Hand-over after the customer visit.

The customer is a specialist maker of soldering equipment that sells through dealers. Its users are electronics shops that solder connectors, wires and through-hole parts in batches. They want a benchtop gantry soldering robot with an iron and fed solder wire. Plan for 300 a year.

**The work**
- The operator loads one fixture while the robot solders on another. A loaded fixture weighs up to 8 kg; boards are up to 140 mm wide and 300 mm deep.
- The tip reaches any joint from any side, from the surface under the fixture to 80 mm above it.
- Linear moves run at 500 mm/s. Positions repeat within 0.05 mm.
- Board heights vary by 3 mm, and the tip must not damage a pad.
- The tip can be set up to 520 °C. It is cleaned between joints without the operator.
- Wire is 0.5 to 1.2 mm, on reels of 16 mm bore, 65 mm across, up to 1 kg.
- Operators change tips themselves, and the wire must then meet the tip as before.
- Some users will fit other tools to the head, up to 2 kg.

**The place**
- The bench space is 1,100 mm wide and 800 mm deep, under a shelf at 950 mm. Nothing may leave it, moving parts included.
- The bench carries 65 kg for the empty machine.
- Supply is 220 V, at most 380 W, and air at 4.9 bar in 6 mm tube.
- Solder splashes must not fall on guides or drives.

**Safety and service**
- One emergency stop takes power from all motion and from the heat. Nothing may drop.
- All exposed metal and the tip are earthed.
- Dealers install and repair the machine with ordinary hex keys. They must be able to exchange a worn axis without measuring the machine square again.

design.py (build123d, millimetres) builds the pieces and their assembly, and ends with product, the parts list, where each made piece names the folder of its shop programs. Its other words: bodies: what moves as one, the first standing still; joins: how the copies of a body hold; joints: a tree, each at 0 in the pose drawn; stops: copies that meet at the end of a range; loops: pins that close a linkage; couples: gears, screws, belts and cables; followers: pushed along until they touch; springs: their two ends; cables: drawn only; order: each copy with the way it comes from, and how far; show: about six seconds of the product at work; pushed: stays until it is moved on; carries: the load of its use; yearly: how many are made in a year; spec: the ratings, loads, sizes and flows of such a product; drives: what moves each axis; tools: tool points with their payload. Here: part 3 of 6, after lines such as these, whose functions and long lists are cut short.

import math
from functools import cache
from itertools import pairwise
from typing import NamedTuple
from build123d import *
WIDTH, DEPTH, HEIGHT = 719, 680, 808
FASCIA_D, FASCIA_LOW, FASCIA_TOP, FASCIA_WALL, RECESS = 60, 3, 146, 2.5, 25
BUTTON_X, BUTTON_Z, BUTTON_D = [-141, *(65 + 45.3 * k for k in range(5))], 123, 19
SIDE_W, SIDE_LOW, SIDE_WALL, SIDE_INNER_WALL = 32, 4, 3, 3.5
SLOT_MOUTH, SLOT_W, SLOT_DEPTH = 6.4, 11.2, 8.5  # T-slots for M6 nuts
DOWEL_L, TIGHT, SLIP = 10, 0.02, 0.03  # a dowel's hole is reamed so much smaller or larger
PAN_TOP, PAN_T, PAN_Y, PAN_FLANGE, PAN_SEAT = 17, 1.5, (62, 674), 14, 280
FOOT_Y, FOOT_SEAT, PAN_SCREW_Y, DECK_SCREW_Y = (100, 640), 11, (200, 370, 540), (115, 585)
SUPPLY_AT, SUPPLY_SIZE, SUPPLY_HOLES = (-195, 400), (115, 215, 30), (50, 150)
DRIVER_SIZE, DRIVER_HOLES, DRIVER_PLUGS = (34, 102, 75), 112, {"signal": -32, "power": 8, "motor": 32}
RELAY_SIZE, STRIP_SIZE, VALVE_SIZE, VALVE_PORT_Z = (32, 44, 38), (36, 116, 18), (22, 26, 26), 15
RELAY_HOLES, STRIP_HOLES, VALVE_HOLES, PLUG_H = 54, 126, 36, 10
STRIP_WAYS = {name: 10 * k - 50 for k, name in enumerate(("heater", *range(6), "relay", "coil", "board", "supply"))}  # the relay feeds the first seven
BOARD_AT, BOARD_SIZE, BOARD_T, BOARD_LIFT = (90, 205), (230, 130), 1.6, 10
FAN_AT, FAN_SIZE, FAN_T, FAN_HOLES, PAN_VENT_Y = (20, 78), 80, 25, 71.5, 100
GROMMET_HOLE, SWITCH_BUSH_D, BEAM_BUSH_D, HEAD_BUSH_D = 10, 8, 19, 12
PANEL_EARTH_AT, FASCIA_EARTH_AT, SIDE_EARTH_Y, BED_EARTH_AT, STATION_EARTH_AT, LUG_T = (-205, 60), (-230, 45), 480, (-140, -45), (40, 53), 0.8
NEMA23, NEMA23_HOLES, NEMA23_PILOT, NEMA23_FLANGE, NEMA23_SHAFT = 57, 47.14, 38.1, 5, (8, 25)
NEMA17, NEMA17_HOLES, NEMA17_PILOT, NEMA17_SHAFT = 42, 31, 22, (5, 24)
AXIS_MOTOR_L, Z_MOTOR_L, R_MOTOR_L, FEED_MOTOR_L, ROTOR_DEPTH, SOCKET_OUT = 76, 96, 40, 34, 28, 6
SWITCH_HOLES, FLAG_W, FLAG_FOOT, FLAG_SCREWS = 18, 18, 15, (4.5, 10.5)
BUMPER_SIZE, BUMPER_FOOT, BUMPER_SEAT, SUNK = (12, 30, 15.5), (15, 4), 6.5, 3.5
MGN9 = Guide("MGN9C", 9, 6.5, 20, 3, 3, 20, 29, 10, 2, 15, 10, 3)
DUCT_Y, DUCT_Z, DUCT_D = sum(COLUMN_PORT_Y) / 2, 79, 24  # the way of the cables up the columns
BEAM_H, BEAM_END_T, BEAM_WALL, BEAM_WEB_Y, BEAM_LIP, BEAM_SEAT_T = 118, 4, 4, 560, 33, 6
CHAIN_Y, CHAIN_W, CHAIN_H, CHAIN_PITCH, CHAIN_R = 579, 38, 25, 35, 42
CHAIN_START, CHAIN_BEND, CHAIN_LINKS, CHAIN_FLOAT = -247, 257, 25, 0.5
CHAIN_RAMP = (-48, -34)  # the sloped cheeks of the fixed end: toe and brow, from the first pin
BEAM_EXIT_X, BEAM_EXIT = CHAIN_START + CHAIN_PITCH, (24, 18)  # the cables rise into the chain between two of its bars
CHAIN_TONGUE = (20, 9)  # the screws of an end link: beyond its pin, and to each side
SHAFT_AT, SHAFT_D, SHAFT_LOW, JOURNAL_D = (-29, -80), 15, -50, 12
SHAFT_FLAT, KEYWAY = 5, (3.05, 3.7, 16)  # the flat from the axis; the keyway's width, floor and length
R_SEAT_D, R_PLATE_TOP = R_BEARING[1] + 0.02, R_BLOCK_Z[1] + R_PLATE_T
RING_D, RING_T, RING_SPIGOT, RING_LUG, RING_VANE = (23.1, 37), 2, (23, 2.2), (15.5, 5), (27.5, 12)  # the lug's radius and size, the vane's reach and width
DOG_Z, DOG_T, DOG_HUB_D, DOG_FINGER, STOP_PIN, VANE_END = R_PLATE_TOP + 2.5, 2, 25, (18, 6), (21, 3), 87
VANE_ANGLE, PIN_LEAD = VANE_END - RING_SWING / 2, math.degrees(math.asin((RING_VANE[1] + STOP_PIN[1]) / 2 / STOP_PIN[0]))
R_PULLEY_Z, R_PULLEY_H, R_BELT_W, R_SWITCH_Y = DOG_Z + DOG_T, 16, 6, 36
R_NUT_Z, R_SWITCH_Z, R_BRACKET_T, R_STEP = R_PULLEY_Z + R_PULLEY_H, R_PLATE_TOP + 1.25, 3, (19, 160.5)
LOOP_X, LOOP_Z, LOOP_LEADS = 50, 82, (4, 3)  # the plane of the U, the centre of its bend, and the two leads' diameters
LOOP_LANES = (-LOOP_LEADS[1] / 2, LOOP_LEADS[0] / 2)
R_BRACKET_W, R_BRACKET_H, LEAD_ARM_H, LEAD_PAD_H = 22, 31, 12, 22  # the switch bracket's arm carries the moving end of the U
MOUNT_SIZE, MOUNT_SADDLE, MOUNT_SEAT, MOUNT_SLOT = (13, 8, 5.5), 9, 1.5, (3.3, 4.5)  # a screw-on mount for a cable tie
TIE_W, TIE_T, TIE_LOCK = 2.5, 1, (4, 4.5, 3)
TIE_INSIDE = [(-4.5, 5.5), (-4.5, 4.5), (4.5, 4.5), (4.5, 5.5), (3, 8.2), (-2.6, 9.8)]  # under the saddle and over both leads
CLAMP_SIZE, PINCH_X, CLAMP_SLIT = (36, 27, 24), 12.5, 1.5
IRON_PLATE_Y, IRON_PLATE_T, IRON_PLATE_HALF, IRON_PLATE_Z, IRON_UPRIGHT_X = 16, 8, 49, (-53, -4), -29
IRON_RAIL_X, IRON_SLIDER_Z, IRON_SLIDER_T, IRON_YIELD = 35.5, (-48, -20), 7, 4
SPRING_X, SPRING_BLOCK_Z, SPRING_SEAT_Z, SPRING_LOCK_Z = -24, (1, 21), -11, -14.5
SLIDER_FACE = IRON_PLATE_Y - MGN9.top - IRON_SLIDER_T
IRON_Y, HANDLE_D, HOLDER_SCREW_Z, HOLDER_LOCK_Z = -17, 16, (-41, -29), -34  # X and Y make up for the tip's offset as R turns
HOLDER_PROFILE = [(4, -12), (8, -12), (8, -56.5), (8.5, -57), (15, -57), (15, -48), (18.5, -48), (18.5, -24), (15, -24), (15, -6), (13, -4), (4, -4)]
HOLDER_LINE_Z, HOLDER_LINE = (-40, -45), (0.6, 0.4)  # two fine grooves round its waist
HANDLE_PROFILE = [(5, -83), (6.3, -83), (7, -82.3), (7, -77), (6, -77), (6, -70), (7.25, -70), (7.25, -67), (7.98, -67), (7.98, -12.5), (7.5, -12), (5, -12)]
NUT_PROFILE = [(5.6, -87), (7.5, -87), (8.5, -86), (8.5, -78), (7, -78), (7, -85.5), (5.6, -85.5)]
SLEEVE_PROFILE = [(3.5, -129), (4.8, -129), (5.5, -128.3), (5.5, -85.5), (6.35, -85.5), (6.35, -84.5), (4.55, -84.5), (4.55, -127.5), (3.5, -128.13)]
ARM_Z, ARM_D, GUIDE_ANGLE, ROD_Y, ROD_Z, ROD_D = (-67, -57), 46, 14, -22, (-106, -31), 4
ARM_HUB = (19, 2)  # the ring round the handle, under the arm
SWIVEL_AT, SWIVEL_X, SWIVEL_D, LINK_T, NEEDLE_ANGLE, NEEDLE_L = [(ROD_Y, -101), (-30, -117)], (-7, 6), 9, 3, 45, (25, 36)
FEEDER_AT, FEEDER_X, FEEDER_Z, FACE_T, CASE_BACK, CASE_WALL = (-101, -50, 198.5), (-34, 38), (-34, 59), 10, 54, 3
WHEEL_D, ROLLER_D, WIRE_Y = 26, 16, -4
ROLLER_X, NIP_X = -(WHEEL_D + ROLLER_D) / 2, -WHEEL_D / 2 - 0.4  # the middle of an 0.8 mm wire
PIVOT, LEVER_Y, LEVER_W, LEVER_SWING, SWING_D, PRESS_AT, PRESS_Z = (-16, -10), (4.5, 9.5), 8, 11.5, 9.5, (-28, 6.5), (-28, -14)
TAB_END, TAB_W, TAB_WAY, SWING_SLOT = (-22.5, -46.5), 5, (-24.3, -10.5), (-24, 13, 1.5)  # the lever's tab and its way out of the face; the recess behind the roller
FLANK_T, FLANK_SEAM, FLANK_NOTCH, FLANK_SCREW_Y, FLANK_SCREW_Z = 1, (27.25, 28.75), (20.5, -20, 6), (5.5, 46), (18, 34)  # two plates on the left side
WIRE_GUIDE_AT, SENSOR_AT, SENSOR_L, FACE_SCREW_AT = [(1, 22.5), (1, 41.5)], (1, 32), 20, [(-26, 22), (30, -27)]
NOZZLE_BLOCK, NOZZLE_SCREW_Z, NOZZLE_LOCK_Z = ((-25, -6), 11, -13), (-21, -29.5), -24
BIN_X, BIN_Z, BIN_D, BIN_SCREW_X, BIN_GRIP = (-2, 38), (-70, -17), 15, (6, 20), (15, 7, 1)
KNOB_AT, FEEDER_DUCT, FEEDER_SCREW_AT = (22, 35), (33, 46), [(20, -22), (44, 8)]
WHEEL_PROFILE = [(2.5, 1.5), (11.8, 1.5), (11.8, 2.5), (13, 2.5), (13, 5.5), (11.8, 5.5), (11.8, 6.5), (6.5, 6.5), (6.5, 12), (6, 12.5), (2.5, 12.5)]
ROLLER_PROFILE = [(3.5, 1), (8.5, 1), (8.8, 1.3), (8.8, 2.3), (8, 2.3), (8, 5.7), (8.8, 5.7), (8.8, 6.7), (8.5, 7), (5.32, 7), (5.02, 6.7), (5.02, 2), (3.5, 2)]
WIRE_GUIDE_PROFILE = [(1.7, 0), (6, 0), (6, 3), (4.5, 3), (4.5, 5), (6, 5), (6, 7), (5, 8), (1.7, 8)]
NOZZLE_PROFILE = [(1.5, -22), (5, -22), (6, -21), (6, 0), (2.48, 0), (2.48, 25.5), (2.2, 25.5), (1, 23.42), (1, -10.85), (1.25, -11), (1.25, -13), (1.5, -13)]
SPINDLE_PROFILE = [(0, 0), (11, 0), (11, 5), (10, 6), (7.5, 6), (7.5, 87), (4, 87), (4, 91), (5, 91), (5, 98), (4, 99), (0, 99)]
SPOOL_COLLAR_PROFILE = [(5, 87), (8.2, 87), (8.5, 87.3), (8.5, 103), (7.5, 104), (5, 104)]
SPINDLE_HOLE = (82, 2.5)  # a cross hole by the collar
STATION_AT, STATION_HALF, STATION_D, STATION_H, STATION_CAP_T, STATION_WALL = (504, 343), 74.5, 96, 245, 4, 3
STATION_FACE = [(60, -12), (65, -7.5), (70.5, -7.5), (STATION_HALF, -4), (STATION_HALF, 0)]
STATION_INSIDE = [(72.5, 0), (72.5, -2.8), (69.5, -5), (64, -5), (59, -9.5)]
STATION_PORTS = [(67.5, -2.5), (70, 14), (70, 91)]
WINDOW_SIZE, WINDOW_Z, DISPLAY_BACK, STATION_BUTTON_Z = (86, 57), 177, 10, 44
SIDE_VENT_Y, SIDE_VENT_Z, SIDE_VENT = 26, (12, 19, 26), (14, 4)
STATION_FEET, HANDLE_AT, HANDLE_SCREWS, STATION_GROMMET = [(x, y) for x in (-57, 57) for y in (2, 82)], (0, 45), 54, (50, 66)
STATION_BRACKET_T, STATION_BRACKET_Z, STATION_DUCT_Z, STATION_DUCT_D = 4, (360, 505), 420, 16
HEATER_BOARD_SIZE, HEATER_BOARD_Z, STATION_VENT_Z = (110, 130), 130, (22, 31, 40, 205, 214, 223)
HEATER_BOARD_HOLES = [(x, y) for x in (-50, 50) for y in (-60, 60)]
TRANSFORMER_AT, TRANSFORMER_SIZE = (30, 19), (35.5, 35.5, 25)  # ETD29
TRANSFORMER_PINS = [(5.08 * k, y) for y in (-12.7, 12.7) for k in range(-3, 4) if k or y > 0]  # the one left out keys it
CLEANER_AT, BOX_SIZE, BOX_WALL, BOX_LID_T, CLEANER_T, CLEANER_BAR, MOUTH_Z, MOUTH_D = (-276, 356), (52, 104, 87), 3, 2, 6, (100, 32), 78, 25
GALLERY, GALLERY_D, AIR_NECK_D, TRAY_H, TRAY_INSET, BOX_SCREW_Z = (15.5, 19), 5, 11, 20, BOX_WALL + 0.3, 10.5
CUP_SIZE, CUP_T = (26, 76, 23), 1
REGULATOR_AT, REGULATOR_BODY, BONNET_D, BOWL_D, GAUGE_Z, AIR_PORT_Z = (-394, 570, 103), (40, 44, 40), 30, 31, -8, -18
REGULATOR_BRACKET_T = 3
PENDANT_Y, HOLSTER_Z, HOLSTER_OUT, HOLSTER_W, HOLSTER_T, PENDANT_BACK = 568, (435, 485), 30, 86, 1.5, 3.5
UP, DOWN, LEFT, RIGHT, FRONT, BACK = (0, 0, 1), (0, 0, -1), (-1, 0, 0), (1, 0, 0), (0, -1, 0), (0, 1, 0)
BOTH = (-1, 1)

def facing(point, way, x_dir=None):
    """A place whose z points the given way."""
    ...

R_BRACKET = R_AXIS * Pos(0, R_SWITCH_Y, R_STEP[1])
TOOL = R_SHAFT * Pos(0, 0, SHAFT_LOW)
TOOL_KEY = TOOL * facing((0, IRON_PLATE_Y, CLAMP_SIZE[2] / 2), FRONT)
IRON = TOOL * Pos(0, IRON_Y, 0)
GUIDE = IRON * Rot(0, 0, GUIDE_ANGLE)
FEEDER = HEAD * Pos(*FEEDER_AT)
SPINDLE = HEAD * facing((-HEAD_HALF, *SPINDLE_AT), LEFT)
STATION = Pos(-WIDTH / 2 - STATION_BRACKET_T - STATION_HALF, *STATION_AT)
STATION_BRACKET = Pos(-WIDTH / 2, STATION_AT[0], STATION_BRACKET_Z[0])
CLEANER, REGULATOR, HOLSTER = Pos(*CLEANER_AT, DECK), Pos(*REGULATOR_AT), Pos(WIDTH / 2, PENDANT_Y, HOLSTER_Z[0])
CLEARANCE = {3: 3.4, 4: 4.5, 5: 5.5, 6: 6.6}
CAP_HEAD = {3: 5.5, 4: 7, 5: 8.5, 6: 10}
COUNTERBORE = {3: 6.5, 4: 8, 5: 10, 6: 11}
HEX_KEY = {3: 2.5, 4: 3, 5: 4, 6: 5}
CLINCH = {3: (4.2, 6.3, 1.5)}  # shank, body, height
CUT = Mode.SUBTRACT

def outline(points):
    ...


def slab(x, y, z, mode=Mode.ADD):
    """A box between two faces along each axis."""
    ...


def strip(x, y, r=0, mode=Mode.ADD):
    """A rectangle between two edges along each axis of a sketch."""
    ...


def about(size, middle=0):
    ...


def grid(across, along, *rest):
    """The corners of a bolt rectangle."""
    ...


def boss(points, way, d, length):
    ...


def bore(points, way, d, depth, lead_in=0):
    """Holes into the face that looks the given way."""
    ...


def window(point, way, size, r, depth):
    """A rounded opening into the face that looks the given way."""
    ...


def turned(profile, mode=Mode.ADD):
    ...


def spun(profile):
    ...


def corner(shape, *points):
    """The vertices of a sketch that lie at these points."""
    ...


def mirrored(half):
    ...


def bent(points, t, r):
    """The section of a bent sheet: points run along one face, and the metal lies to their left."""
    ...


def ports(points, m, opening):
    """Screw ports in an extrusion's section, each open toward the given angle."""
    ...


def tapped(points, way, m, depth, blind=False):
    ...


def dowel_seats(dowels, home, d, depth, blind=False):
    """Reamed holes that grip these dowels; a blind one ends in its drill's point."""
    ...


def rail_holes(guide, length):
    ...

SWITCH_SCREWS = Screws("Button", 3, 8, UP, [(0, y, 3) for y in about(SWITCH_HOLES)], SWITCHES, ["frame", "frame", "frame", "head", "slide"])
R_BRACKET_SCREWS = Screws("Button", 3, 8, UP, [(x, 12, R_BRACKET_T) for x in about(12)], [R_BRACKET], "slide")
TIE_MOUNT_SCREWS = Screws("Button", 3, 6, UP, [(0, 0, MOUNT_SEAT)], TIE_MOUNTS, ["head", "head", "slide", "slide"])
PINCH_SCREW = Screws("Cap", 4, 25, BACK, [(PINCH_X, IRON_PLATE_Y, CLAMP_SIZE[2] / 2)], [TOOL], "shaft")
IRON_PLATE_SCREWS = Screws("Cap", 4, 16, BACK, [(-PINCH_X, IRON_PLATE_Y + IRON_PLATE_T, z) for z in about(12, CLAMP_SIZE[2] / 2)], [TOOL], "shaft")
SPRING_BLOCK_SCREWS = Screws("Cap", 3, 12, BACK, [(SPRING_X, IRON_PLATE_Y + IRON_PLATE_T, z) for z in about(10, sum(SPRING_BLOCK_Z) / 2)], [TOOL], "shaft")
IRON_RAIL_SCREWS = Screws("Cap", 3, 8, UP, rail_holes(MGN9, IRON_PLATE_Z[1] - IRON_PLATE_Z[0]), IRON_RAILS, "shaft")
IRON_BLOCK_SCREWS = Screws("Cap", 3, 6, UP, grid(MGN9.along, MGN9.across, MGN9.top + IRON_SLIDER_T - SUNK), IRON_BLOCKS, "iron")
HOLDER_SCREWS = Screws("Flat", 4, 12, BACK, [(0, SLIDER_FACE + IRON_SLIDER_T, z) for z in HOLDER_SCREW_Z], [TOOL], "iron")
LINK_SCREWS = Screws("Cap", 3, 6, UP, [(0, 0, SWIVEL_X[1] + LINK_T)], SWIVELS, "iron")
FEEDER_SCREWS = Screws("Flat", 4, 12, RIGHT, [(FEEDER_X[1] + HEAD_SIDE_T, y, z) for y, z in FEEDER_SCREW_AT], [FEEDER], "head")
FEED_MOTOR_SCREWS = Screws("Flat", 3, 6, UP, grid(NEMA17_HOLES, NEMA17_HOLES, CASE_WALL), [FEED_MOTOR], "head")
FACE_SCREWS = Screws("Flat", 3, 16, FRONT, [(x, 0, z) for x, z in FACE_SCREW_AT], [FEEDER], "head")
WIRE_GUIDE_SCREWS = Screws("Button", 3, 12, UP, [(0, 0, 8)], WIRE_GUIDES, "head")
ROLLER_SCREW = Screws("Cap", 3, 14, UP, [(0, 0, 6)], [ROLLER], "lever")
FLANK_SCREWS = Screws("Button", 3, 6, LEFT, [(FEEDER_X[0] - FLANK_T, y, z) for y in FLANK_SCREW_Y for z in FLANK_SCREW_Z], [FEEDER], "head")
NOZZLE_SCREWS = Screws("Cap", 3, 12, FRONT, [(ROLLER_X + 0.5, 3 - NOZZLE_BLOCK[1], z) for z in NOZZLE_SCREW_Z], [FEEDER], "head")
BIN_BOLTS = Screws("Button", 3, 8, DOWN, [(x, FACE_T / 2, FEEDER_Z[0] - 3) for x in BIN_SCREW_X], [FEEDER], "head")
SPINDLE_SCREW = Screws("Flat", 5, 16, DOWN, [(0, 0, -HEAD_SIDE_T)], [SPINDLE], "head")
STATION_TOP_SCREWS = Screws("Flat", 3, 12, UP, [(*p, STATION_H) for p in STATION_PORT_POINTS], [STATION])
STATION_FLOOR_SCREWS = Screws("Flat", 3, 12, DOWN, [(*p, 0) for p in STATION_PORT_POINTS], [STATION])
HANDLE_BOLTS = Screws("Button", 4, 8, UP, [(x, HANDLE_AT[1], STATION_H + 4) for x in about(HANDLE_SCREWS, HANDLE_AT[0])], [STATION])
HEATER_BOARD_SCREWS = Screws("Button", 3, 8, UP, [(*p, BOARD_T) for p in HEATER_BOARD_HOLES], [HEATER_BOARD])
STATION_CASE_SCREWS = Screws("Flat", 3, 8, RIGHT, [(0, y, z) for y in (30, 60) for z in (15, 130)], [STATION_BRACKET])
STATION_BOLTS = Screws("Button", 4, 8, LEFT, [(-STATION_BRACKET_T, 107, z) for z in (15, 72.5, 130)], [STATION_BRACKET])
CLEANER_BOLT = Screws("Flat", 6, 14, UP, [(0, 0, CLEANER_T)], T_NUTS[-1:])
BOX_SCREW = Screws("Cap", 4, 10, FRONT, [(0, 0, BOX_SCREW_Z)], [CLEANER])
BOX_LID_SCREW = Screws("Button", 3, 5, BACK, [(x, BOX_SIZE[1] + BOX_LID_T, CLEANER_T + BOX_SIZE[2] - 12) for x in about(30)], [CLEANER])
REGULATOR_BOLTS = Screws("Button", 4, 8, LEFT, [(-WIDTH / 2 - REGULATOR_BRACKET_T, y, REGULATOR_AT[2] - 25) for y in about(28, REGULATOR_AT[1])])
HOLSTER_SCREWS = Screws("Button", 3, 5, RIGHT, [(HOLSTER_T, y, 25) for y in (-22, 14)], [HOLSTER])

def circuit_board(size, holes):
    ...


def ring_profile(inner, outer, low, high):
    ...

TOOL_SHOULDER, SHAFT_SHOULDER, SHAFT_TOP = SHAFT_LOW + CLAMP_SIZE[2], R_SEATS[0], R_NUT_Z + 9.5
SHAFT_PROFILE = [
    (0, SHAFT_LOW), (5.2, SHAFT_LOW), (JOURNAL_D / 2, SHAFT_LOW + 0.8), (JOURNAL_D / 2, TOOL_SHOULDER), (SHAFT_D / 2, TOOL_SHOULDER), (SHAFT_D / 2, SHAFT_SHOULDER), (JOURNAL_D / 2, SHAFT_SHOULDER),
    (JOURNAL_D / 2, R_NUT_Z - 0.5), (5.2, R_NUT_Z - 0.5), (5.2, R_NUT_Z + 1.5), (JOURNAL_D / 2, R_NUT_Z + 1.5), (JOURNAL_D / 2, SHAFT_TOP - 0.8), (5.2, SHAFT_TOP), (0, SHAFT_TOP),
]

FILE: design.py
@cache
def make_tool_shaft():
    width, floor, length = KEYWAY
    with BuildPart() as shaft:
        turned(SHAFT_PROFILE)
        slab(about(JOURNAL_D), (SHAFT_FLAT, JOURNAL_D), (DOG_Z - 0.5, SHAFT_TOP), CUT)
        window((0, JOURNAL_D / 2, SHAFT_LOW), BACK, (width, 2 * length), width, JOURNAL_D / 2 - floor)
    return shaft.part


@cache
def make_stop_dog():
    # Keyed to the shaft by its flat; its hub keeps the stop ring on the spigot
    reach, width = DOG_FINGER
    with BuildPart() as dog:
        with BuildSketch(Plane.XY.offset(DOG_Z)):
            Circle(DOG_HUB_D / 2)
            strip(about(width), (0, reach), 0.5)
            Circle(JOURNAL_D / 2 + 0.1, mode=CUT)
            strip(about(JOURNAL_D), (SHAFT_FLAT + 0.1, JOURNAL_D / 2 + 1))
        extrude(amount=DOG_T)
    return dog.part


@cache
def make_stop_ring():
    # The dog drags it by its lug. Its vane meets a pin at each end of R, and cuts the home switch's beam only in the last 10 degrees before the plus end
    reach, width = RING_VANE
    with BuildPart() as ring:
        with BuildSketch() as plan:
            Circle(RING_D[1] / 2)
            with Locations(Rot(0, 0, VANE_ANGLE)):
                strip((0, reach), about(width), 1)
            Circle(RING_D[0] / 2, mode=CUT)
        extrude(plan.sketch, RING_T)
        boss([(0, -RING_LUG[0], RING_T)], UP, RING_LUG[1], R_PULLEY_Z - R_PLATE_TOP - RING_T)
    return ring.part


@cache
def make_switch_bracket():
    # Carries R's home switch, and on its arm the moving end of the lead loop
    pad_x, under = about(MOUNT_SIZE[0], LOOP_X - SHAFT_AT[0]), R_BRACKET_H - LEAD_ARM_H
    with BuildPart() as bracket:
        extrude(Plane.YZ * bent([(0, R_BRACKET_H), (0, 0), (17.5, 0)], R_BRACKET_T, R_BRACKET_T), R_BRACKET_W / 2, both=True)
        with BuildSketch(Plane.XZ) as arm:
            strip((0, pad_x[1]), (under, R_BRACKET_H))
            for x in (about(R_BRACKET_W), pad_x):
                strip(x, (R_BRACKET_H - LEAD_PAD_H, R_BRACKET_H))
            fillet([v for v in arm.vertices() if v.X > R_BRACKET_W] + corner(arm, (R_BRACKET_W / 2, under)), 2)
        extrude(amount=R_BRACKET_T, dir=BACK)
        R_BRACKET_SCREWS.holes(bracket, R_BRACKET)
        SWITCH_SCREWS.threads(bracket, R_BRACKET, through=3 + R_BRACKET_T)
        TIE_MOUNT_SCREWS.threads(bracket, R_BRACKET, through=MOUNT_SEAT + R_BRACKET_T)
    return bracket.part


# ---------------------------------------------------------------- Iron
@cache
def make_shaft_clamp():
    width, depth, height = CLAMP_SIZE
    with BuildPart() as clamp:
        with BuildSketch() as plan:
            strip(about(width), (IRON_PLATE_Y - depth, IRON_PLATE_Y))
            fillet(plan.vertices().group_by(Axis.Y)[0], 2)
        extrude(amount=height)
        bore([(0, 0, height)], UP, JOURNAL_D, height, lead_in=0.5)
        dowel_seats([TOOL_KEY * Rot(180, 0, 0)], TOOL, 3, IRON_PLATE_Y)  # its key
        slab((0, width), about(CLAMP_SLIT), (0, height), CUT)
        PINCH_SCREW.threads(clamp, TOOL, through=depth)
        PINCH_SCREW.holes(clamp, TOOL, grip=IRON_PLATE_Y)
        IRON_PLATE_SCREWS.threads(clamp, TOOL)
    return clamp.part


@cache
def make_iron_plate():
    half, (low, high), top = IRON_PLATE_HALF, IRON_PLATE_Z, CLAMP_SIZE[2]
    with BuildPart() as plate:
        with BuildSketch(Plane.XZ.offset(-IRON_PLATE_Y)) as shape:
            add(outline([(-half, low), (half, low), (half, high), (IRON_UPRIGHT_X, high), (IRON_UPRIGHT_X, 0.5), (6, 0.5), (6, top), (-half, top)]))
            fillet(corner(shape, (-half, top)), 6)
            fillet(corner(shape, (-half, low), (half, low), (half, high)), 3)
            fillet(corner(shape, (IRON_UPRIGHT_X, high), (IRON_UPRIGHT_X, 0.5)), 2.2)
        extrude(amount=IRON_PLATE_T, dir=BACK)
        IRON_PLATE_SCREWS.holes(plate, TOOL)
        SPRING_BLOCK_SCREWS.holes(plate, TOOL)
        IRON_RAIL_SCREWS.threads(plate, TOOL, through=MGN9.seat + IRON_PLATE_T)
    return plate.part


@cache
def make_spring_block():
    pin_y = SLIDER_FACE + IRON_SLIDER_T / 2
    with BuildPart() as block:
        slab(about(10, SPRING_X), (pin_y - 5, IRON_PLATE_Y), SPRING_BLOCK_Z)
        bore([(SPRING_X, pin_y, SPRING_BLOCK_Z[1])], UP, 4.5, SPRING_BLOCK_Z[1])
        SPRING_BLOCK_SCREWS.threads(block, TOOL)
    return block.part


@cache
def make_iron_slider():
    with BuildPart() as slider:
        with BuildSketch(Plane.XZ.offset(-SLIDER_FACE)) as shape:
            strip(about(2 * IRON_PLATE_HALF - 2), IRON_SLIDER_Z, 2)
            strip(about(10, SPRING_X), (IRON_SLIDER_Z[1] - 5, SPRING_SEAT_Z), 2)
            fillet(corner(shape, *((x, IRON_SLIDER_Z[1]) for x in about(10, SPRING_X))), 2.2)
        extrude(amount=IRON_SLIDER_T, dir=BACK)
        IRON_BLOCK_SCREWS.holes(slider, TOOL, sunk=SUNK)
        HOLDER_SCREWS.holes(slider, TOOL)
        tapped([(SPRING_X, SLIDER_FACE + IRON_SLIDER_T / 2, SPRING_SEAT_Z)], UP, 3, 7, blind=True)
        tapped([(SPRING_X, SLIDER_FACE, SPRING_LOCK_Z)], FRONT, 3, IRON_SLIDER_T)
    return slider.part


@cache
def make_iron_holder():
    with BuildPart() as holder:
        turned(HOLDER_PROFILE)
        for z in HOLDER_LINE_Z:
            waist, (low, high) = HOLDER_PROFILE[6][0], about(HOLDER_LINE[0], z)
            turned([(waist - HOLDER_LINE[1], low), (waist, low), (waist, high), (waist - HOLDER_LINE[1], high)], CUT)
        slab(about(40), (SLIDER_FACE - IRON_Y, 20), (-60, 0), CUT)
        HOLDER_SCREWS.threads(holder, IRON, through=IRON_SLIDER_T + 11)
        tapped([(0, -20, HOLDER_LOCK_Z)], FRONT, 4, 14)
    return holder.part


@cache
def make_guide_arm():
    middle = sum(ARM_Z) / 2
    with BuildPart() as arm:
        with BuildSketch(Plane.XY.offset(ARM_Z[0])) as plan:
            Circle(ARM_D / 2)
            strip(about(12), (ROD_Y - 7, 0), 3)
            fillet(plan.vertices().filter_by(lambda v: abs(math.hypot(v.X, v.Y) - ARM_D / 2) < 0.01 and v.Y < -1), 3.2)
        extrude(amount=ARM_Z[1] - ARM_Z[0])
        boss([(0, 0, ARM_Z[0])], DOWN, *ARM_HUB)
        bore([(0, 0, ARM_Z[1])], UP, HANDLE_D, 10 + ARM_HUB[1], lead_in=0.4)
        bore([(0, ROD_Y, ARM_Z[1])], UP, ROD_D + 0.1, 10, lead_in=0.3)
        tapped([(0, ARM_D / 2, middle)], BACK, 4, ARM_D / 2 - 6)
        tapped([(0, ROD_Y - 7, middle)], FRONT, 3, 7)
    return arm.part


@cache
def make_iron_handle():
    return spun(HANDLE_PROFILE)


@cache
def make_sleeve_nut():
    # Knurled, to be turned by hand
    return spun(NUT_PROFILE)


@cache
def make_tip_sleeve():
    # Its flange stands 0.5 off the heater's, so the nut's whole pull goes through its lip into the tip's collar
    return spun(SLEEVE_PROFILE)


ROD_PROFILE = [(0, ROD_Z[0]), (ROD_D / 2 - 0.3, ROD_Z[0]), (ROD_D / 2, ROD_Z[0] + 0.3), (ROD_D / 2, ROD_Z[1] - 0.3), (ROD_D / 2 - 0.3, ROD_Z[1]), (0, ROD_Z[1])]
SWIVEL_PROFILE = ring_profile(3, SWIVEL_D, *SWIVEL_X)


@cache
def make_drop_rod():
    return spun(ROD_PROFILE)


@cache
def make_swivel():
    with BuildPart() as swivel:
        turned(SWIVEL_PROFILE)
        bore([(SWIVEL_D / 2, 0, 0)], RIGHT, ROD_D + 0.1, SWIVEL_D)
    return swivel.part


@cache
def make_swivel_link():
    with BuildPart() as link:
        with BuildSketch(Plane.YZ.offset(SWIVEL_X[1])):
            SlotCenterPoint(tuple(sum(c) / 2 for c in zip(*SWIVEL_AT)), SWIVEL_AT[0], SWIVEL_D + 0.5)
        extrude(amount=LINK_T)
        LINK_SCREWS.holes(link, GUIDE)
    return link.part


# ---------------------------------------------------------------- Feeder
@cache
def make_feeder_case():
    with BuildPart() as case:
        slab(FEEDER_X, (FACE_T, CASE_BACK), FEEDER_Z)
        window((0, CASE_BACK, 0), BACK, (NEMA17 + 2, NEMA17 + 2), 5.5, CASE_BACK - FACE_T - CASE_WALL)
        window((6, CASE_BACK, 35), BACK, (44, 36), 5.5, CASE_BACK - FACE_T - CASE_WALL)
        bore([(0, FACE_T, 0)], FRONT, NEMA17_PILOT + 0.1, CASE_WALL)
        bore([(SENSOR_AT[0], FACE_T, SENSOR_AT[1])], FRONT, 9, CASE_WALL)
        bore([(FEEDER_X[1], *FEEDER_DUCT)], RIGHT, HEAD_BUSH_D + 2, 14)
        FEED_MOTOR_SCREWS.holes(case, FEEDER, CASE_WALL)
        FACE_SCREWS.threads(case, FEEDER)
        FEEDER_SCREWS.threads(case, FEEDER)
        FLANK_SCREWS.threads(case, FEEDER)
        tapped([(*KNOB_AT, FEEDER_Z[1])], UP, 3, 6)
    return case.part


@cache
def make_feeder_face():
    with BuildPart() as face:
        slab(FEEDER_X, (0, FACE_T), FEEDER_Z)
        with BuildSketch(Plane.XZ.offset(-FACE_T)) as pocket:  # the lever's
            strip((ROLLER_X - 11.5, TAB_WAY[1]), (-18, 6), 2.2)
            strip(TAB_WAY, (FEEDER_Z[0], 0))
        extrude(pocket.sketch, FACE_T - LEVER_Y[0] + 0.2, mode=CUT)
        bore([(SWING_SLOT[0], 0, 0)], FRONT, *SWING_SLOT[1:])
        bore([(0, 0, 0)], FRONT, 8, FACE_T)
        bore([(ROLLER_X, 0, 0)], FRONT, SWING_D, FACE_T)
        bore([(PIVOT[0], 0, PIVOT[1])], FRONT, 3 - TIGHT, FACE_T)
        tapped([(*PRESS_AT, FEEDER_Z[0])], DOWN, 5, 12)
        bore([(*PRESS_AT, FEEDER_Z[0])], DOWN, 4.2, 18)
        tapped([(SENSOR_AT[0], 0, SENSOR_AT[1])], FRONT, 6, FACE_T)
        FACE_SCREWS.holes(face, FEEDER)
        BIN_BOLTS.threads(face, FEEDER)
        FLANK_SCREWS.threads(face, FEEDER)
        for screws in (WIRE_GUIDE_SCREWS, NOZZLE_SCREWS):
            screws.threads(face, FEEDER, through=18)
    return face.part


@cache
def make_feeder_cover():
    top = FEEDER_Z[1] + 1
    with BuildPart() as cover:
        section = bent([(CASE_BACK + 2, FEEDER_Z[0]), (CASE_BACK + 2, top), (FACE_T, top)], 1, 1)
        extrude(Plane.YZ.offset(FEEDER_X[0]) * section, FEEDER_X[1] - FEEDER_X[0] - 0.5, dir=RIGHT)
        bore([(*KNOB_AT, top)], UP, CLEARANCE[3], 1)
    return cover.part

def flank(z):
    with BuildPart() as plate:
        with BuildSketch(Plane.YZ.offset(FEEDER_X[0])):
            strip((0.5, CASE_BACK), z, 1)
        extrude(amount=-FLANK_T)
        FLANK_SCREWS.holes(plate, FEEDER)
    return plate.part


@cache
def make_upper_flank():
    return flank((FLANK_SEAM[1], FEEDER_Z[1]))


@cache
def make_lower_flank():
    y, top, width = FLANK_NOTCH
    with BuildPart() as plate:
        add(flank((FEEDER_Z[0], FLANK_SEAM[0])))
        window((FEEDER_X[0], y, FEEDER_Z[0]), RIGHT, (width, 2 * (top - FEEDER_Z[0])), width, FLANK_T)
    return plate.part


@cache
def make_pressure_lever():
    # A bell crank: 12 N from the spring on its arm lean the roller on the wheel with 14 N, and with 24 N on 1.6 mm wire
    # Its tab hangs out of the face, and 7 N there open the nip for threading
    shoulder = PRESS_Z[1] + 6
    with BuildPart() as lever:
        with BuildSketch(Plane.XZ.offset(-LEVER_Y[0])) as shape:
            SlotCenterPoint(((PIVOT[0] + ROLLER_X) / 2, PIVOT[1] / 2), PIVOT, LEVER_W)
            strip((PRESS_AT[0] - 2.8, PIVOT[0]), (PRESS_Z[1], shoulder))
            fillet(shape.vertices().filter_by(lambda v: abs(v.Y - shoulder) < 0.01).sort_by(Axis.X)[1], 2.2)
            SlotCenterPoint(tuple(sum(c) / 2 for c in zip(PIVOT, TAB_END)), TAB_END, TAB_W)
            fillet(shape.vertices().filter_by(lambda v: abs(v.Y - PRESS_Z[1]) < 0.01).sort_by(Axis.X)[1], 2.2)
        extrude(amount=LEVER_Y[1] - LEVER_Y[0], dir=BACK)
        bore([(PIVOT[0], LEVER_Y[0], PIVOT[1])], FRONT, 3.05, 5)
        ROLLER_SCREW.threads(lever, FEEDER, through=17)
    return lever.part


@cache
def make_feed_wheel():
    # Its rim is knurled to grip the wire
    with BuildPart() as wheel:
        turned(WHEEL_PROFILE)
        tapped([(7, 0, 9)], RIGHT, 3, 6)
    return wheel.part


@cache
def make_pressure_roller():
    # Its flanges reach over the wheel's rim and keep the wire above the nozzle; a 623 bearing is bonded into its seat
    return spun(ROLLER_PROFILE)


@cache
def make_wire_guide():
    return spun(WIRE_GUIDE_PROFILE)


@cache
def make_nozzle_block():
    x, depth, top = NOZZLE_BLOCK
    with BuildPart() as block:
        slab(x, (-depth, 0), (FEEDER_Z[0], top))
        bore([(NIP_X, WIRE_Y, FEEDER_Z[0])], DOWN, 5, top - FEEDER_Z[0], lead_in=0.3)
        NOZZLE_SCREWS.holes(block, FEEDER, sunk=3)
        tapped([(NIP_X, -depth, NOZZLE_LOCK_Z)], FRONT, 3, depth + WIRE_Y)
    return block.part


@cache
def make_feed_nozzle():
    # Its funnel takes the wire from anywhere in the nip into the 3 mm PTFE tube, which is screwed into its M3 end
    return spun(NOZZLE_PROFILE)


@cache
def make_chip_bin():
    # Catches the flakes that the knurl takes off the wire
    with BuildPart() as tub:
        slab(BIN_X, (-BIN_D, 0), BIN_Z)
        fillet(tub.edges().filter_by(Axis.Z).group_by(Axis.Y)[0], 2)
        slab((BIN_X[0] + 2, BIN_X[1] - 2), (2 - BIN_D, -2), (BIN_Z[0] + 2, BIN_Z[1]), CUT)
        slab(BIN_X, (0, FACE_T), (FEEDER_Z[0] - 3, FEEDER_Z[0]))
        bore([(sum(BIN_X) / 2, -BIN_D, BIN_Z[0] + BIN_GRIP[1] - BIN_GRIP[0])], FRONT, 2 * BIN_GRIP[0], BIN_GRIP[2])  # a thumb's grip
        BIN_BOLTS.holes(tub, FEEDER)
    return tub.part


@cache
def make_spool_spindle():
    with BuildPart() as spindle:
        turned(SPINDLE_PROFILE)
        SPINDLE_SCREW.threads(spindle, SPINDLE)
        bore([(-SPINDLE_PROFILE[5][0], 0, SPINDLE_HOLE[0])], LEFT, SPINDLE_HOLE[1], 2 * SPINDLE_PROFILE[5][0])
    return spindle.part


@cache
def make_spool_collar():
    # Its square shoulder keeps a spool of 16 mm bore on the spindle
    return spun(SPOOL_COLLAR_PROFILE)


# ---------------------------------------------------------------- Temperature controller
STATION_Z = (STATION_CAP_T, STATION_H - STATION_CAP_T)


@cache
def station_front_section():
    with BuildSketch() as section:
        add(outline(mirrored([*STATION_FACE, *STATION_INSIDE])))
        for s in BOTH:
            ports([(s * STATION_PORTS[0][0], STATION_PORTS[0][1])], 3, 90 + 30 * s)
    return section.sketch


@cache
def station_case_section():
    half = STATION_HALF
    with BuildSketch() as section:
        add(bent([(half, 0), (half, STATION_D), (-half, STATION_D), (-half, 0)], STATION_WALL, 0.5))
        for s in BOTH:
            for (x, y), opening in zip(STATION_PORTS[1:], (90, 135)):
                ports([(s * x, y)], 3, 90 + s * opening)
    return section.sketch


def station_wall(section):
    with BuildPart() as wall:
        extrude(Plane.XY.offset(STATION_Z[0]) * section, STATION_Z[1] - STATION_Z[0], dir=UP)
        STATION_TOP_SCREWS.threads(wall, STATION, through=13)
        STATION_FLOOR_SCREWS.threads(wall, STATION, through=13)
    return wall.part


@cache
def make_controller_front():
    y = STATION_FACE[0][1]
    with BuildPart() as front:
        add(station_wall(station_front_section()))
        window((0, y, WINDOW_Z), FRONT, WINDOW_SIZE, 2.1, FASCIA_WALL)
        bore([(0, y, STATION_BUTTON_Z)], FRONT, BUTTON_D + 0.2, FASCIA_WALL)
    return front.part


@cache
def make_controller_case():
    with BuildPart() as case:
        add(station_wall(station_case_section()))
        STATION_CASE_SCREWS.threads(case, STATION, through=8)
        bore([(STATION_HALF, DUCT_Y - STATION_AT[0], STATION_DUCT_Z - STATION_AT[1])], RIGHT, STATION_DUCT_D, STATION_WALL)
        bore([(x, STATION_D, z) for x, _, z in HEATER_BOARD_SCREWS.points(STATION)], BACK, CLINCH[3][0], STATION_WALL)
        bore([(STATION_EARTH_AT[0], STATION_D, STATION_EARTH_AT[1])], BACK, 4, STATION_WALL)
        for z in STATION_VENT_Z:
            window((0, STATION_D, z), BACK, (90, 5), 2.5, STATION_WALL)
        for z in SIDE_VENT_Z:
            window((-STATION_HALF, SIDE_VENT_Y, z), LEFT, SIDE_VENT, 2, STATION_WALL)
    return case.part


def station_cap(z, screws):
    with BuildPart() as cap:
        with BuildSketch(Plane.XY.offset(z[0])) as plan:
            add(outline(mirrored([STATION_FACE[0], (72, -8), STATION_FACE[3], (STATION_HALF, STATION_D)])))
            fillet(plan.vertices(), 3)
        extrude(amount=z[1] - z[0], dir=UP)
        screws.holes(cap, STATION)
    return cap.part


@cache
def make_controller_top():
    with BuildPart() as cap:
        add(station_cap((STATION_Z[1], STATION_H), STATION_TOP_SCREWS))
        HANDLE_BOLTS.threads(cap, STATION, through=8)
        bore([(*STATION_GROMMET, STATION_H)], UP, GROMMET_HOLE, STATION_CAP_T)
    return cap.part


@cache
def make_controller_floor():
    return station_cap((0, STATION_Z[0]), STATION_FLOOR_SCREWS)


PANE = STATION * facing((0, STATION_INSIDE[-1][1], WINDOW_Z), BACK)


@cache
def make_controller_bracket():
    with BuildPart() as bracket:
        with BuildSketch(Plane.YZ):
            strip((16, 118), (0, STATION_BRACKET_Z[1] - STATION_BRACKET_Z[0]), 4)
            with Locations((DUCT_Y - STATION_AT[0], STATION_DUCT_Z - STATION_BRACKET_Z[0])):
                Circle(STATION_DUCT_D / 2, mode=CUT)
        extrude(amount=-STATION_BRACKET_T)
        STATION_CASE_SCREWS.holes(bracket, STATION_BRACKET)
        STATION_BOLTS.holes(bracket, STATION_BRACKET)
    return bracket.part


@cache
def make_heater_board():
    # Push-pull power stage, thermocouple amplifier and controller
    with BuildPart() as board:
        add(circuit_board(HEATER_BOARD_SIZE, HEATER_BOARD_HOLES))
        bore([(TRANSFORMER_AT[0] + x, TRANSFORMER_AT[1] + y, BOARD_T) for x, y in TRANSFORMER_PINS], UP, 1.6, BOARD_T)
    return board.part


# ---------------------------------------------------------------- Cleaner, regulator bracket and holster
BOX_TOP, TRAY_Y = CLEANER_T + BOX_SIZE[2], (TRAY_INSET, BOX_SIZE[1] - TRAY_INSET)
POCKET_X, POCKET_Y = (TRAY_INSET + 3 - BOX_SIZE[0] / 2, TRAY_INSET + 2 * GALLERY[0] - BOX_SIZE[0] / 2), (TRAY_Y[0] + 11, TRAY_Y[1] - 3)
CUP = CLEANER * Pos(sum(POCKET_X) / 2, sum(POCKET_Y) / 2, CLEANER_T)
GALLERY_ENDS = [(GALLERY[0], y, GALLERY[1]) for y in TRAY_Y]


@cache
def make_cleaner_plate():
    # The tray that stands in the box holds the dross cup; the air runs through its right wall
    half = BOX_SIZE[0] / 2 - TRAY_INSET
    with BuildPart() as plate:
        with BuildSketch() as plan:
            strip(about(CLEANER_BAR[0]), (-CLEANER_BAR[1], 0))
            strip(about(BOX_SIZE[0]), (0, BOX_SIZE[1]))
            fillet(corner(plan, *((x, 0) for x in about(BOX_SIZE[0]))), 5.5)
        extrude(amount=CLEANER_T)
        with BuildSketch(Plane.XY.offset(CLEANER_T)):
            strip((-half, half), TRAY_Y, 1)
            strip(POCKET_X, POCKET_Y, 5.5, CUT)
        extrude(amount=TRAY_H)
        CLEANER_BOLT.holes(plate, CLEANER)
        BOX_SCREW.threads(plate, CLEANER, through=16)
        for end, way in zip(GALLERY_ENDS, (FRONT, BACK)):
            bore([end], way, GALLERY_D, BOX_SIZE[1] / 2)
            tapped([end], way, 8, 10, blind=True)
    return plate.part


@cache
def make_dross_cup():
    # Catches the solder, and lifts out to be tipped
    (left, right), (front, rear), height = about(CUP_SIZE[0]), about(CUP_SIZE[1]), CUP_SIZE[2]
    with BuildPart() as cup:
        extrude(Plane.XZ * bent([(left, height), (left, 0), (right, 0), (right, height)], CUP_T, CUP_T), rear - 2.5 * CUP_T, both=True)
        extrude(Plane.YZ * bent([(front, height), (front, 0), (rear, 0), (rear, height)], CUP_T, CUP_T), right - 2.5 * CUP_T, both=True)
    return cup.part


@cache
def box_section():
    with BuildSketch() as section:
        strip(about(BOX_SIZE[0]), (0, BOX_SIZE[1]), 2)
        strip(about(BOX_SIZE[0] - 2 * BOX_WALL), (BOX_WALL, BOX_SIZE[1] - BOX_WALL), 1, CUT)
    return section.sketch


@cache
def make_catch_box():
    # With its one screw out it lifts off the tray: the notches for the air line are open below
    with BuildPart() as box:
        extrude(Plane.XY.offset(CLEANER_T) * box_section(), BOX_SIZE[2])
        bore([(0, 0, MOUTH_Z)], FRONT, MOUTH_D, BOX_WALL)
        window((GALLERY[0], 0, 0), FRONT, (AIR_NECK_D + 1, 2 * GALLERY[1] + AIR_NECK_D + 1), AIR_NECK_D, BOX_SIZE[1])
        BOX_SCREW.holes(box, CLEANER)
        BOX_LID_SCREW.threads(box, CLEANER, through=5)
        slab(about(BOX_SIZE[0]), (BOX_SIZE[1] - 3, BOX_SIZE[1]), (BOX_TOP - 2, BOX_TOP), CUT)  # clears the lid's bend
    return box.part


@cache
def make_catch_box_lid():
    back = BOX_SIZE[1] + BOX_LID_T
    with BuildPart() as cover:
        section = bent([(back, BOX_TOP - 20), (back, BOX_TOP + BOX_LID_T), (0, BOX_TOP + BOX_LID_T)], BOX_LID_T, BOX_LID_T)
        extrude(Plane.YZ * section, BOX_SIZE[0] / 2, both=True)
        BOX_LID_SCREW.holes(cover, CLEANER)
    return cover.part


@cache
def make_regulator_bracket():
    wall, t = -WIDTH / 2 - REGULATOR_AT[0], REGULATOR_BRACKET_T
    with BuildPart() as bracket:
        extrude(Plane.XZ * bent([(wall, -38), (wall, t), (-20, t)], t, t), REGULATOR_BODY[1] / 2, both=True)
        bore([(0, 0, t)], UP, BONNET_D + 0.5, t)
        REGULATOR_BOLTS.holes(bracket, REGULATOR)
    return bracket.part


@cache
def make_pendant_holster():
    half = HOLSTER_W / 2
    with BuildPart() as holster:
        section = [(HOLSTER_OUT, half - 14), (HOLSTER_OUT, half), (0, half), (0, -half), (HOLSTER_OUT, -half), (HOLSTER_OUT, 14 - half)]
        extrude(bent(section, HOLSTER_T, HOLSTER_T), HOLSTER_Z[1] - HOLSTER_Z[0], dir=UP)
        HOLSTER_SCREWS.holes(holster, HOLSTER)
    return holster.part


# ---------------------------------------------------------------- Standard parts
NUTS = {"M3": (3, 5.5, 2.4), "M4": (4, 7, 3.2), "M5": (5, 8, 4.7), "M12x1": (12, 18, 6)}  # thread, across flats, height
BUTTON_HEAD = {3: (5.7, 1.65), 4: (7.6, 2.2), 5: (9.5, 2.75)}
SMALL_KEY = {"Button": {3: 2, 4: 2.5, 5: 3}, "Flat": {3: 2, 4: 2.5, 5: 3, 6: 4}, "Set": {3: 1.5, 4: 2, 5: 2.5}}


def round_bar(d, z, at=(0, 0), mode=Mode.ADD):
    with Locations((*at, min(z))):
        Cylinder(d / 2, abs(z[1] - z[0]), align=(Align.CENTER, Align.CENTER, Align.MIN), mode=mode)


def hex_bar(across_flats, z, mode=Mode.ADD):
    with BuildSketch(Plane.XY.offset(z[0])) as hexagon:
        RegularPolygon(across_flats / 2, 6, major_radius=False)
    extrude(hexagon.sketch, z[1] - z[0], mode=mode)


def pad(size, z, r, mode=Mode.ADD, at=(0, 0)):
    with BuildSketch(Plane.XY.offset(z[0])) as plan:
        strip(about(size[0], at[0]), about(size[1], at[1]), r)
    extrude(plan.sketch, z[1] - z[0], mode=mode)


@cache
def make_ring(inner, outer, low, high):
    """Washers, spacers, bearing rings and coil springs."""
    return spun([(inner / 2, low), (outer / 2, low), (outer / 2, high), (inner / 2, high)])


@cache
def make_screw(kind, m, length):
    r = m / 2
    if kind == "Cap":
        top, key, head = m, HEX_KEY[m], [(r, 0), (CAP_HEAD[m] / 2, 0), (CAP_HEAD[m] / 2, 0.9 * m), (CAP_HEAD[m] / 2 - 0.1 * m, m)]
    elif kind == "Button":
        (d, top), key = BUTTON_HEAD[m], SMALL_KEY[kind][m]
        head = [(r, 0), (d / 2, 0), (d / 2, 0.15 * top), (0.4 * d, 0.6 * top), (0.23 * d, top)]
    else:
        top, key, head = 0, SMALL_KEY[kind][m], [(r, -0.62 * m), (1.12 * m, 0)] if kind == "Flat" else [(r, 0)]
    with BuildPart() as screw:
        turned([(0, -length), (0.76 * r, -length), (r, 0.24 * r - length), *head, (0, top)])
        hex_bar(key, (top - 0.4 * m, top), CUT)
    return screw.part


@cache
def make_nut(size, collar=0):
    """collar: how far a nylon insert stands over the hexagon."""
    m, flats, height = NUTS[size]
    with BuildPart() as nut:
        hex_bar(flats, (0, height))
        round_bar(flats - 0.4, (0, height + collar))
        round_bar(m, (0, height + collar), mode=CUT)
    return nut.part


def make_shaft_nut():
    with BuildPart() as nut:
        turned([(6, 0), (9, 0), (10.5, 0.8), (10.5, 5), (9, 5), (9, 7.6), (6, 7.6)])
        with PolarLocations(10.5, 4):
            Box(3, 3, 10, mode=CUT)
    return nut.part


@cache
def make_dowel(d, length):
    c = d / 10
    return spun([(0, 0), (d / 2 - c, 0), (d / 2, c), (d / 2, length - c), (d / 2 - c, length), (0, length)])


@cache
def make_clinch_nut():
    shank, body, height = CLINCH[3]
    return spun([(1.5, -0.9), (shank / 2, -0.9), (shank / 2, 0), (body / 2, 0), (body / 2, height), (1.5, height)])


@cache
def make_earth_stud():
    return spun([(0, 0), (2, 0), (2, 11.5), (1.55, 12), (0, 12)])


@cache
def make_earth_lug():
    with BuildPart() as lug:
        round_bar(9, (0, LUG_T))
        slab(about(5), (-16, 0), (0, LUG_T))
        slab(about(5), (-16, -8), (0, 4))
        round_bar(4.3, (0, LUG_T), mode=CUT)
    return lug.part


@cache
def make_t_nut():
    with BuildPart() as nut:
        slab(about(16), about(SLOT_W - 0.4), (-7.5, -SIDE_WALL))
        slab(about(16), about(SLOT_MOUTH - 0.2), (-SIDE_WALL, -1))
        round_bar(6, (-7.5, 0), mode=CUT)
    return nut.part


@cache
def make_foot():
    top = PAN_TOP - PAN_T
    return spun([(5.5, 0), (12, 0), (14, top), (3.3, top), (3.3, FOOT_SEAT), (5.5, FOOT_SEAT)])


@cache
def make_small_foot():
    return spun([(0, -10), (7.55, -10), (9, 0), (0, 0)])


@cache
def make_grommet(hole, wall, lining=1.75, lip=2):
    r = hole / 2
    return spun([(r - lining, 2), (r + lip / 2, 2), (r + lip, 0), (r, 0), (r, -wall), (r + 0.8, -wall), (r - 0.5, -wall - 2), (r - lining, -wall - 2)])


def make_chain_grommet():
    with BuildPart() as grommet:
        for grow, z, mode in ((0.8, (0, 0.4), Mode.ADD), (0, (-BEAM_WALL, 0), Mode.ADD), (0.8, (-BEAM_WALL - 1, -BEAM_WALL), Mode.ADD), (-1, (-BEAM_WALL - 1, 1), CUT)):
            pad([size + 2 * grow for size in BEAM_EXIT], z, 6 + grow, mode)
    return grommet.part


@cache
def make_tie_mount():
    # The tie runs through its slot, over the screw's head
    across, along, height = MOUNT_SIZE
    with BuildPart() as mount:
        pad((across, along), (0, MOUNT_SLOT[0]), 2)
        slab(about(MOUNT_SADDLE), about(along), (0, height))
        slab(about(across), about(TIE_W + 0.3), MOUNT_SLOT, CUT)
        round_bar(BUTTON_HEAD[3][0] + 0.5, (MOUNT_SEAT, height), mode=CUT)
        round_bar(CLEARANCE[3], (0, height), mode=CUT)
    return mount.part


@cache
def make_cable_tie():
    # Drawn tight round both leads and the mount's saddle
    (across, along, height), top = TIE_LOCK, MOUNT_SIZE[2] + LOOP_LEADS[0]
    with BuildPart() as tie:
        with BuildSketch(Plane.XZ) as band:
            add(outline(TIE_INSIDE))
            bundle = fillet(corner(band, *TIE_INSIDE[-2:]), LOOP_LEADS[1] / 2)
            offset(amount=TIE_T)
            add(bundle, mode=CUT)
        extrude(amount=TIE_W / 2, both=True)
        slab(about(across, LOOP_LANES[0]), about(along), (top, top + height))
    return tie.part


# ---------------------------------------------------------------- Motors, pulleys, belts and guides
@cache
def make_large_motor(length):
    with BuildPart() as case:
        pad((NEMA23, NEMA23), (-length, 0), 4)
        for x, y in grid(NEMA23_HOLES, NEMA23_HOLES):
            pad((16, 16), (-length, -NEMA23_FLANGE), 4, CUT, (x * 1.15, y * 1.15))
            round_bar(5, (-NEMA23_FLANGE, 0), (x, y), CUT)
        round_bar(NEMA23_PILOT, (0, 1.6))
        round_bar(NEMA23_SHAFT[0] + 0.1, (-ROTOR_DEPTH - 0.5, 1.6), mode=CUT)
        slab((0, NEMA23 / 2 + SOCKET_OUT), about(18), about(9, 8 - length))
    return case.part


@cache
def make_small_motor(length):
    with BuildPart() as case:
        slab(about(NEMA17), about(NEMA17), (-length, 0))
        chamfer(case.edges().filter_by(Axis.Z), 4)
        round_bar(NEMA17_PILOT, (0, 2))
        round_bar(NEMA17_SHAFT[0] + 0.1, (-ROTOR_DEPTH - 0.5, 2), mode=CUT)
        bore(grid(NEMA17_HOLES, NEMA17_HOLES, 0), UP, 3, 4.5)
        slab((NEMA17 / 2, NEMA17 / 2 + SOCKET_OUT), about(16), about(8, 6 - length))
    return case.part


@cache
def make_rotor(d, length):
    with BuildPart() as shaft:
        turned([(0, -ROTOR_DEPTH), (d / 2, -ROTOR_DEPTH), (d / 2, length - 0.4), (d / 2 - 0.4, length), (0, length)])
        slab(about(d), (d / 2 - 0.5, d), (3, length), CUT)
    return shaft.part


def toothed_rim(r, teeth, pitch, z, flange_d, flange_t):
    with BuildSketch(Plane.XY.offset(z[0])) as rim:
        Circle(r)
        with PolarLocations(r - 0.08 * pitch, teeth):
            Circle(0.3 * pitch, mode=CUT)
    extrude(rim.sketch, z[1] - z[0])
    round_bar(flange_d, (z[0] - flange_t, z[0]))
    round_bar(flange_d, (z[1], z[1] + flange_t))


@cache
def make_pulley(r, teeth, pitch, belt_z, flange_d, hub_d, bore_d, set_screw):
    """Its hub, 7 long, lies under the lower flange; the set screw comes in from +y."""
    low, high = belt_z[0] - 0.5, belt_z[1] + 0.5
    with BuildPart() as pulley:
        toothed_rim(r, teeth, pitch, (low, high), flange_d, 1)
        round_bar(hub_d, (low - 8, low - 1))
        round_bar(bore_d, (low - 8, high + 1), mode=CUT)
        bore([(0, hub_d / 2, low - 4.5)], BACK, set_screw, hub_d / 2)
    return pulley.part


@cache
def make_idler(r, teeth, pitch, belt_z, flange_d, core_d):
    with BuildPart() as idler:
        toothed_rim(r, teeth, pitch, (belt_z[0] - 0.2, belt_z[1] + 0.2), flange_d, 0.8)
        round_bar(core_d + 0.1, (belt_z[0] - 1, belt_z[1] + 1), mode=CUT)
    return idler.part


@cache
def make_belt(r1, r2, centres, t, z):
    # The corded back of the belt, on the pulleys' tips. Its teeth are left off, and the two ends of an open belt are joined in the clamp
    with BuildPart() as belt:
        for grow, mode in ((t, Mode.ADD), (0, CUT)):
            a, b, lean = r1 + grow, r2 + grow, (r1 - r2) / centres
            touch = [(x + r * lean, s * r * math.sqrt(1 - lean**2)) for x, r, s in ((0, a, 1), (0, a, -1), (centres, b, -1), (centres, b, 1))]
            with BuildSketch(Plane.XY.offset(z[0])) as loop:
                with BuildLine():
                    ThreePointArc(touch[0], (-a, 0), touch[1])
                    Line(touch[1], touch[2])
                    ThreePointArc(touch[2], (centres + b, 0), touch[3])
                    Line(touch[3], touch[0])
                make_face()
            extrude(loop.sketch, z[1] - z[0], dir=UP, mode=mode)
    return belt.part


def rail_section(guide, play=0):
    with BuildSketch() as section:
        strip(about(guide.w + 2 * play), (0, guide.h + play))
        for s in BOTH:
            strip((s * (guide.w / 2 - 0.8 + play), s * guide.w), about(1.8 - 2 * play, guide.h - 2.2), mode=CUT)
    return Plane.YZ * section.sketch


@cache
def make_rail(guide, length):
    holes = rail_holes(guide, length)
    with BuildPart() as rail:
        extrude(rail_section(guide), length / 2, both=True)
        bore(holes, UP, guide.m + 0.5, guide.seat)
        bore([(x, y, guide.h) for x, y, _ in holes], UP, 2 * guide.m, guide.h - guide.seat)
    return rail.part


@cache
def make_block(guide):
    with BuildPart() as block:
        slab(about(guide.block_l), about(guide.block_w), (guide.skirt, guide.top - 0.4))
        slab(about(guide.along + 7), about(guide.block_w), (guide.skirt, guide.top))
        extrude(rail_section(guide, 0.04), guide.block_l, both=True, mode=CUT)
        bore(grid(guide.along, guide.across, guide.top), UP, 3, guide.thread)
    return block.part


@cache
def make_bumper():
    """As wide as a block's end, on a foot as wide as a rail."""
    length, width, height = BUMPER_SIZE
    with BuildPart() as bumper:
        slab(about(length), about(BUMPER_FOOT[0]), (0, BUMPER_FOOT[1]))
        pad((length, width), (BUMPER_FOOT[1], height), 1)
        round_bar(CLEARANCE[4], (0, height), mode=CUT)
        round_bar(COUNTERBORE[4], (BUMPER_SEAT, height), mode=CUT)
    return bumper.part


@cache
def make_home_switch():
    with BuildPart() as switch:
        slab(about(7), about(SWITCH_HOLES + 6), (0, 3))
        for s in BOTH:
            slab(about(7), (2 * s, 6 * s), (3, 13))
        bore([(0, y, 3) for y in about(SWITCH_HOLES)], UP, 3.2, 3)
    return switch.part


@cache
def make_chain_link(end=0):
    """Pins on its outer cheeks snap into the inner cheeks of the link before it. end: -1 the beam's bracket, 1 the head's."""
    half, waist = CHAIN_W / 2, (13, CHAIN_PITCH - 13)
    with BuildPart() as link:
        for s, way in zip(BOTH, (FRONT, BACK)):
            slab((0, waist[1]), (s * (half - 2), s * half), about(CHAIN_H))
            slab((waist[0], CHAIN_PITCH), (s * (half - 4.2), s * (half - 2.2)), about(CHAIN_H))
            slab(waist, (s * (half - 4.2), s * half), about(CHAIN_H))
            slab(waist, about(CHAIN_W), (s * (CHAIN_H / 2 - 2), s * CHAIN_H / 2))
            boss([(0, s * (half - 2), 0)], way, CHAIN_H, 2)
            boss([(0, s * (half - 4), 0)], way, 6, 2)
            boss([(CHAIN_PITCH, s * (half - 4.2), 0)], way, CHAIN_H, 2)
            bore([(CHAIN_PITCH, s * (half - 2.2), 0)], way, 6.3, 2)
        if end:
            screw_x, face = CHAIN_PITCH * (end > 0) + end * CHAIN_TONGUE[0], end * (CHAIN_H / 2 + CHAIN_FLOAT)
            slab((waist[end < 0], screw_x + 6 * end), about(CHAIN_W - 8.4), (face, face - 2 * end))
            for y in about(2 * CHAIN_TONGUE[1]):
                round_bar(3.4, (face, face - 2 * end), (screw_x, y), CUT)
        if end < 0:
            toe, brow = CHAIN_RAMP
            for y in about(CHAIN_W - 4.2):
                cheek = outline([(toe, face), (0, face), (0, 0), (brow, 0), (toe, face + 2)])
                extrude(Plane.XZ.offset(y) * cheek, 2.1, both=True)
    return link.part


# ---------------------------------------------------------------- Electrics and air
def flanged_unit(size, pitch):
    """A box on a foot with a screw at each end."""
    slab(about(size[0]), about(size[1]), (0, size[2]))
    slab(about(size[0]), about(pitch + 8), (0, 3))
    bore([(0, y, 3) for y in about(pitch)], UP, 3.5, 3)


def make_supply():
    width, length, height = SUPPLY_SIZE
    with BuildPart() as supply:
        slab(about(width), about(length), (0, height))
        slab(about(width - 20), (-length / 2, 16 - length / 2), (height - 12, height), CUT)
        round_bar(58, (height - 2, height), (0, 60), CUT)
        bore(grid(*SUPPLY_HOLES, 0), DOWN, 4, 5)
    return supply.part


@cache
def make_driver():
    width, length, height = DRIVER_SIZE
    with BuildPart() as driver:
        flanged_unit(DRIVER_SIZE, DRIVER_HOLES)
        for y in range(-42, 43, 12):
            slab((-width / 2, 8 - width / 2), about(8, y), (3, height), CUT)
        for y in DRIVER_PLUGS.values():
            slab(about(12, 4), about(20, y), (height, height + PLUG_H))
    return driver.part


def make_relay():
    with BuildPart() as relay:
        flanged_unit(RELAY_SIZE, RELAY_HOLES)
    return relay.part


def make_terminal_strip():
    with BuildPart() as terminals:
        flanged_unit(STRIP_SIZE, STRIP_HOLES)
        for y in STRIP_WAYS.values():
            slab(about(STRIP_SIZE[0]), about(8, y), (STRIP_SIZE[2] - 6, STRIP_SIZE[2]), CUT)
    return terminals.part


def make_air_valve():
    with BuildPart() as valve:
        flanged_unit(VALVE_SIZE, VALVE_HOLES)
        round_bar(20, (VALVE_SIZE[2], VALVE_SIZE[2] + 24))
        for s, way in zip(BOTH, (LEFT, RIGHT)):
            boss([(s * VALVE_SIZE[0] / 2, 0, VALVE_PORT_Z)], way, 12, 10)
            bore([(s * (VALVE_SIZE[0] / 2 + 10), 0, VALVE_PORT_Z)], way, 6, 10)
    return valve.part


def make_fan():
    with BuildPart() as fan:
        pad((FAN_SIZE, FAN_SIZE), (0, FAN_T), 4)
        round_bar(FAN_SIZE - 4, (0, FAN_T), mode=CUT)
        round_bar(32, (1, FAN_T))
        with Locations((0, 0, FAN_T - 1.5)), PolarLocations(26, 4):
            Box(26, 4, 3)
        with Locations((0, 0, 11)), PolarLocations(25, 7):
            Box(21, 20, 1.2, rotation=(40, 0, 0))
        bore(grid(FAN_HOLES, FAN_HOLES, 0), DOWN, CLEARANCE[4], FAN_T)
    return fan.part
